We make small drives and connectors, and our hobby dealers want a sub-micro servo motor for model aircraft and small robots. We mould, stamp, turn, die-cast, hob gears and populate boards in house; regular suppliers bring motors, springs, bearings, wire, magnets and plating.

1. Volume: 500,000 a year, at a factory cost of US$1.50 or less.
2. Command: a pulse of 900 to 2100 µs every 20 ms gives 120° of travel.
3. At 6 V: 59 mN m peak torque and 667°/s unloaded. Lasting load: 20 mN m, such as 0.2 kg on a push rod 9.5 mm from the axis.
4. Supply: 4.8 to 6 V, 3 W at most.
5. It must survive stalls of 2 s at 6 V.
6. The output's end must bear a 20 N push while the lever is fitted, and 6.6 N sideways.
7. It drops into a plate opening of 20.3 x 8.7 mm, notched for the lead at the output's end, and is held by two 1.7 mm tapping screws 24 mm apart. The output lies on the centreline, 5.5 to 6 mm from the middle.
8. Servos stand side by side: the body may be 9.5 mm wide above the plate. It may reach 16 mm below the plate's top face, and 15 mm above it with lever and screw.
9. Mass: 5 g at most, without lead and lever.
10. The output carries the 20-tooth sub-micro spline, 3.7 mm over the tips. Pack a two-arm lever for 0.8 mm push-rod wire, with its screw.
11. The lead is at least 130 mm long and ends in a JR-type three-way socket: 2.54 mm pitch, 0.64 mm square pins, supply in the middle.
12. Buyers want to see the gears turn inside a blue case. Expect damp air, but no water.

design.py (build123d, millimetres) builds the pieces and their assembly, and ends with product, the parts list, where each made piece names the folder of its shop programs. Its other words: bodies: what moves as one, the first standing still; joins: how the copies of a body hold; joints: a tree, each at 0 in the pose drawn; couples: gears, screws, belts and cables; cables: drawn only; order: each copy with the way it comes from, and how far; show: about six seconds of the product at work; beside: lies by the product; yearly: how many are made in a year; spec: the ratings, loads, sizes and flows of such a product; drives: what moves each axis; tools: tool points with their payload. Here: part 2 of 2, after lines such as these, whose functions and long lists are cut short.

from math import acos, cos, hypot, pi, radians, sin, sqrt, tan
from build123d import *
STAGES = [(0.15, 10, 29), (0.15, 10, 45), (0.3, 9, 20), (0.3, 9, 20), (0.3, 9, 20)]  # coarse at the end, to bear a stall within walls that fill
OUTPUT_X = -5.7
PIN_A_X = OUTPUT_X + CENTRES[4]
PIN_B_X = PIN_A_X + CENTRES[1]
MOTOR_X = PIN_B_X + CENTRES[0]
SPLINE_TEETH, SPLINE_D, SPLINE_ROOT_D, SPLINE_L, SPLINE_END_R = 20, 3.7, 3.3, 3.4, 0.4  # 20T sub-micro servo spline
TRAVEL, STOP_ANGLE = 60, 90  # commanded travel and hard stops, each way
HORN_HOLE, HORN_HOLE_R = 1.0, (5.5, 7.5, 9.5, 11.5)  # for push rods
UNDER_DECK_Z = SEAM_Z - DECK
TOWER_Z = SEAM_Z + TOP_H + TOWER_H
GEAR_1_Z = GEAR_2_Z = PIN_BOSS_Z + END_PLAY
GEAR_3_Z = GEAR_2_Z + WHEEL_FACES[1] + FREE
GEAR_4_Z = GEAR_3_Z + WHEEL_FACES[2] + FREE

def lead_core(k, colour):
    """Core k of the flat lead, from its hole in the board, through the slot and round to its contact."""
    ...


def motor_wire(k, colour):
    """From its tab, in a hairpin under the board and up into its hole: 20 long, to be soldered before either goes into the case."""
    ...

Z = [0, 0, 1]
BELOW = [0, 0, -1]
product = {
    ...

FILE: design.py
    "joints": [
        {"name": "output", "type": "hinge", "on": "case", "moves": "output", "at": [OUTPUT_X, 0, TOWER_Z], "axis": Z, "range": [-TRAVEL, TRAVEL]},
        {"name": "gear 4", "type": "hinge", "on": "case", "moves": "gear 4", "at": [PIN_A_X, 0, GEAR_4_Z], "axis": Z},
        # gear 3 idles on the potentiometer's shaft, which only the output turns
        {"name": "gear 3", "type": "hinge", "on": "case", "moves": "gear 3", "at": [OUTPUT_X, 0, GEAR_3_Z], "axis": Z},
        {"name": "gear 2", "type": "hinge", "on": "case", "moves": "gear 2", "at": [PIN_A_X, 0, GEAR_2_Z], "axis": Z},
        {"name": "gear 1", "type": "hinge", "on": "case", "moves": "gear 1", "at": [PIN_B_X, 0, GEAR_1_Z], "axis": Z},
        {"name": "rotor", "type": "hinge", "on": "case", "moves": "rotor", "at": [MOTOR_X, 0, UNDER_DECK_Z], "axis": Z},
    ],
    # Every mesh is acetal on nylon. The teeth and pins run in silicone grease
    "couples": [
        {"follows": "gear 4", "drive": "output", "ratio": -STAGES[4][2] / STAGES[4][1], "between": ["Fourth gear-1", "Output gear-1"]},
        {"follows": "gear 3", "drive": "gear 4", "ratio": -STAGES[3][2] / STAGES[3][1], "between": ["Third gear-1", "Fourth gear-1"]},
        {"follows": "gear 2", "drive": "gear 3", "ratio": -STAGES[2][2] / STAGES[2][1], "between": ["Second gear-1", "Third gear-1"]},
        {"follows": "gear 1", "drive": "gear 2", "ratio": -STAGES[1][2] / STAGES[1][1], "between": ["First gear-1", "Second gear-1"]},
        {"follows": "rotor", "drive": "gear 1", "ratio": -STAGES[0][2] / STAGES[0][1], "between": ["Motor pinion-1", "First gear-1"]},
    ],
    # The winding is chosen so that a stall can't overload the teeth: 6 V over 19 ohm and the bridge's 1 ohm is 0.3 A, and at 2.66 mN m/A,
    # less 20 mA of friction, 0.74 mN m. Through 143 : 1 at 0.9 a mesh that is 63 mN m (49 at 4.8 V), with 21 N on the last teeth.
    # One tooth alone then bears at most 63 MPa in acetal (yield 65), 95 in filled nylon (110) and 44 in plain nylon (50); the rated load is a third.
    # Unloaded, 60 degrees take 0.07 s at 6 V and 0.09 s at 4.8 V.
    "drives": [{"joint": "output", "by": ["Motor can-1", "Motor rotor-1"], "rated": 0.02, "peak": 0.059, "speed": 667, "brake": False}],
    # The tool point is the horn's third hole, once the horn is on the spline
    "tools": [{"on": "Output gear-1", "at": [OUTPUT_X + HORN_HOLE_R[2], 0, TOWER_Z + SPLINE_L], "payload_kg": 0.2}],
    # Supply: 4.8 to 6 V, 0.3 A at stall, from the host through the lead's red and brown cores to J1; the orange core brings the pulse to U1.
    # Logic: 3.3 V, 3 mA, from the regulator U3.
    # Motor: from the H-bridge U2 (1 A) through J2 and two wires.
    # Potentiometer RV1: soldered into the board, fed from 3.3 V and read by U1.
    # There is no brake or stop button: the host takes away the pulses or the supply.
    # The lead is one flat three-core cable. It and the motor's wires are soldered on the bench, from the board's open upper side
    "cables": [
        *[lead_core(k, colour) for k, colour in enumerate(("#6b3230 plastic", "#d8283c plastic", "#ee8434 plastic"))],
        *[motor_wire(k, colour) for k, colour in enumerate(("red plastic", "blue plastic"))],
    ],
    "order": [
        {"put": ["Middle case-1"]},
        {"put": ["Pin A-1", "Pin B-1"], "from": Z, "travel": 5},
        {"group": "motor", "steps": [
            {"put": ["Motor can-1", "Motor cap-1", "Motor rotor-1"]},
            {"put": ["Motor pinion-1"], "from": Z, "travel": 4},
        ]},
        {"group": "board", "steps": [
            {"put": ["Control board-1"]},
            {"put": ["Potentiometer body-1", "Potentiometer shaft-1", *[f"Potentiometer pin-{k}" for k in (1, 2, 3)]], "from": Z, "travel": 5},
        ]},
        {"put": ["@board"], "from": BELOW, "travel": 18},
        {"put": ["@motor"], "from": BELOW, "travel": 14},  # after the board, whose edge lies over the motor's tabs
        {"put": ["Bottom cover-1"], "from": BELOW, "travel": 10},
        {"put": ["Second gear-1"], "from": Z, "travel": 10},
        {"put": ["First gear-1"], "from": Z, "travel": 10},
        {"put": ["Third gear-1"], "from": Z, "travel": 10},
        {"put": ["Fourth gear-1"], "from": Z, "travel": 10},
        {"put": ["Output gear-1"], "from": Z, "travel": 10},
        {"put": ["Top cover-1"], "from": Z, "travel": 14},
        {"put": [f"Case screw-{k}" for k in (1, 2, 3, 4)], "from": BELOW, "travel": 18},
        {"put": ["Plug housing-1", "Plug contact-1", "Plug contact-2", "Plug contact-3"], "from": Z, "travel": 10},
        {"put": ["Horn-1", "Horn screw-1"], "from": Z, "travel": 10},
    ],
    "show": [
        {"move": {"output": TRAVEL}, "seconds": 1},
        {"move": {"output": -TRAVEL}, "seconds": 1.5},
        {"move": {"output": TRAVEL / 2}, "seconds": 1},
        {"move": {"output": -TRAVEL / 2}, "seconds": 0.8},
        {"move": {"output": TRAVEL}, "seconds": 1},
        {"move": {"output": 0}, "seconds": 0.7},
    ],
    "beside": ["Horn-1", "Horn screw-1"],
    "spec": {"grams": 4.4, "volts": 6, "watts": 3, "loads": [
        {"joint": "output", "newton_metres": 0.063},
        {"on": "Output gear-1", "newtons": 6.6, "way": [0, 1, 0], "at": [OUTPUT_X, 0, TOWER_Z + SPLINE_L]},  # a push rod at stall
        {"on": "Output gear-1", "newtons": 20, "way": BELOW, "at": [OUTPUT_X, 0, TOWER_Z + SPLINE_L]},  # a thumb that seats the horn
    ]},
}
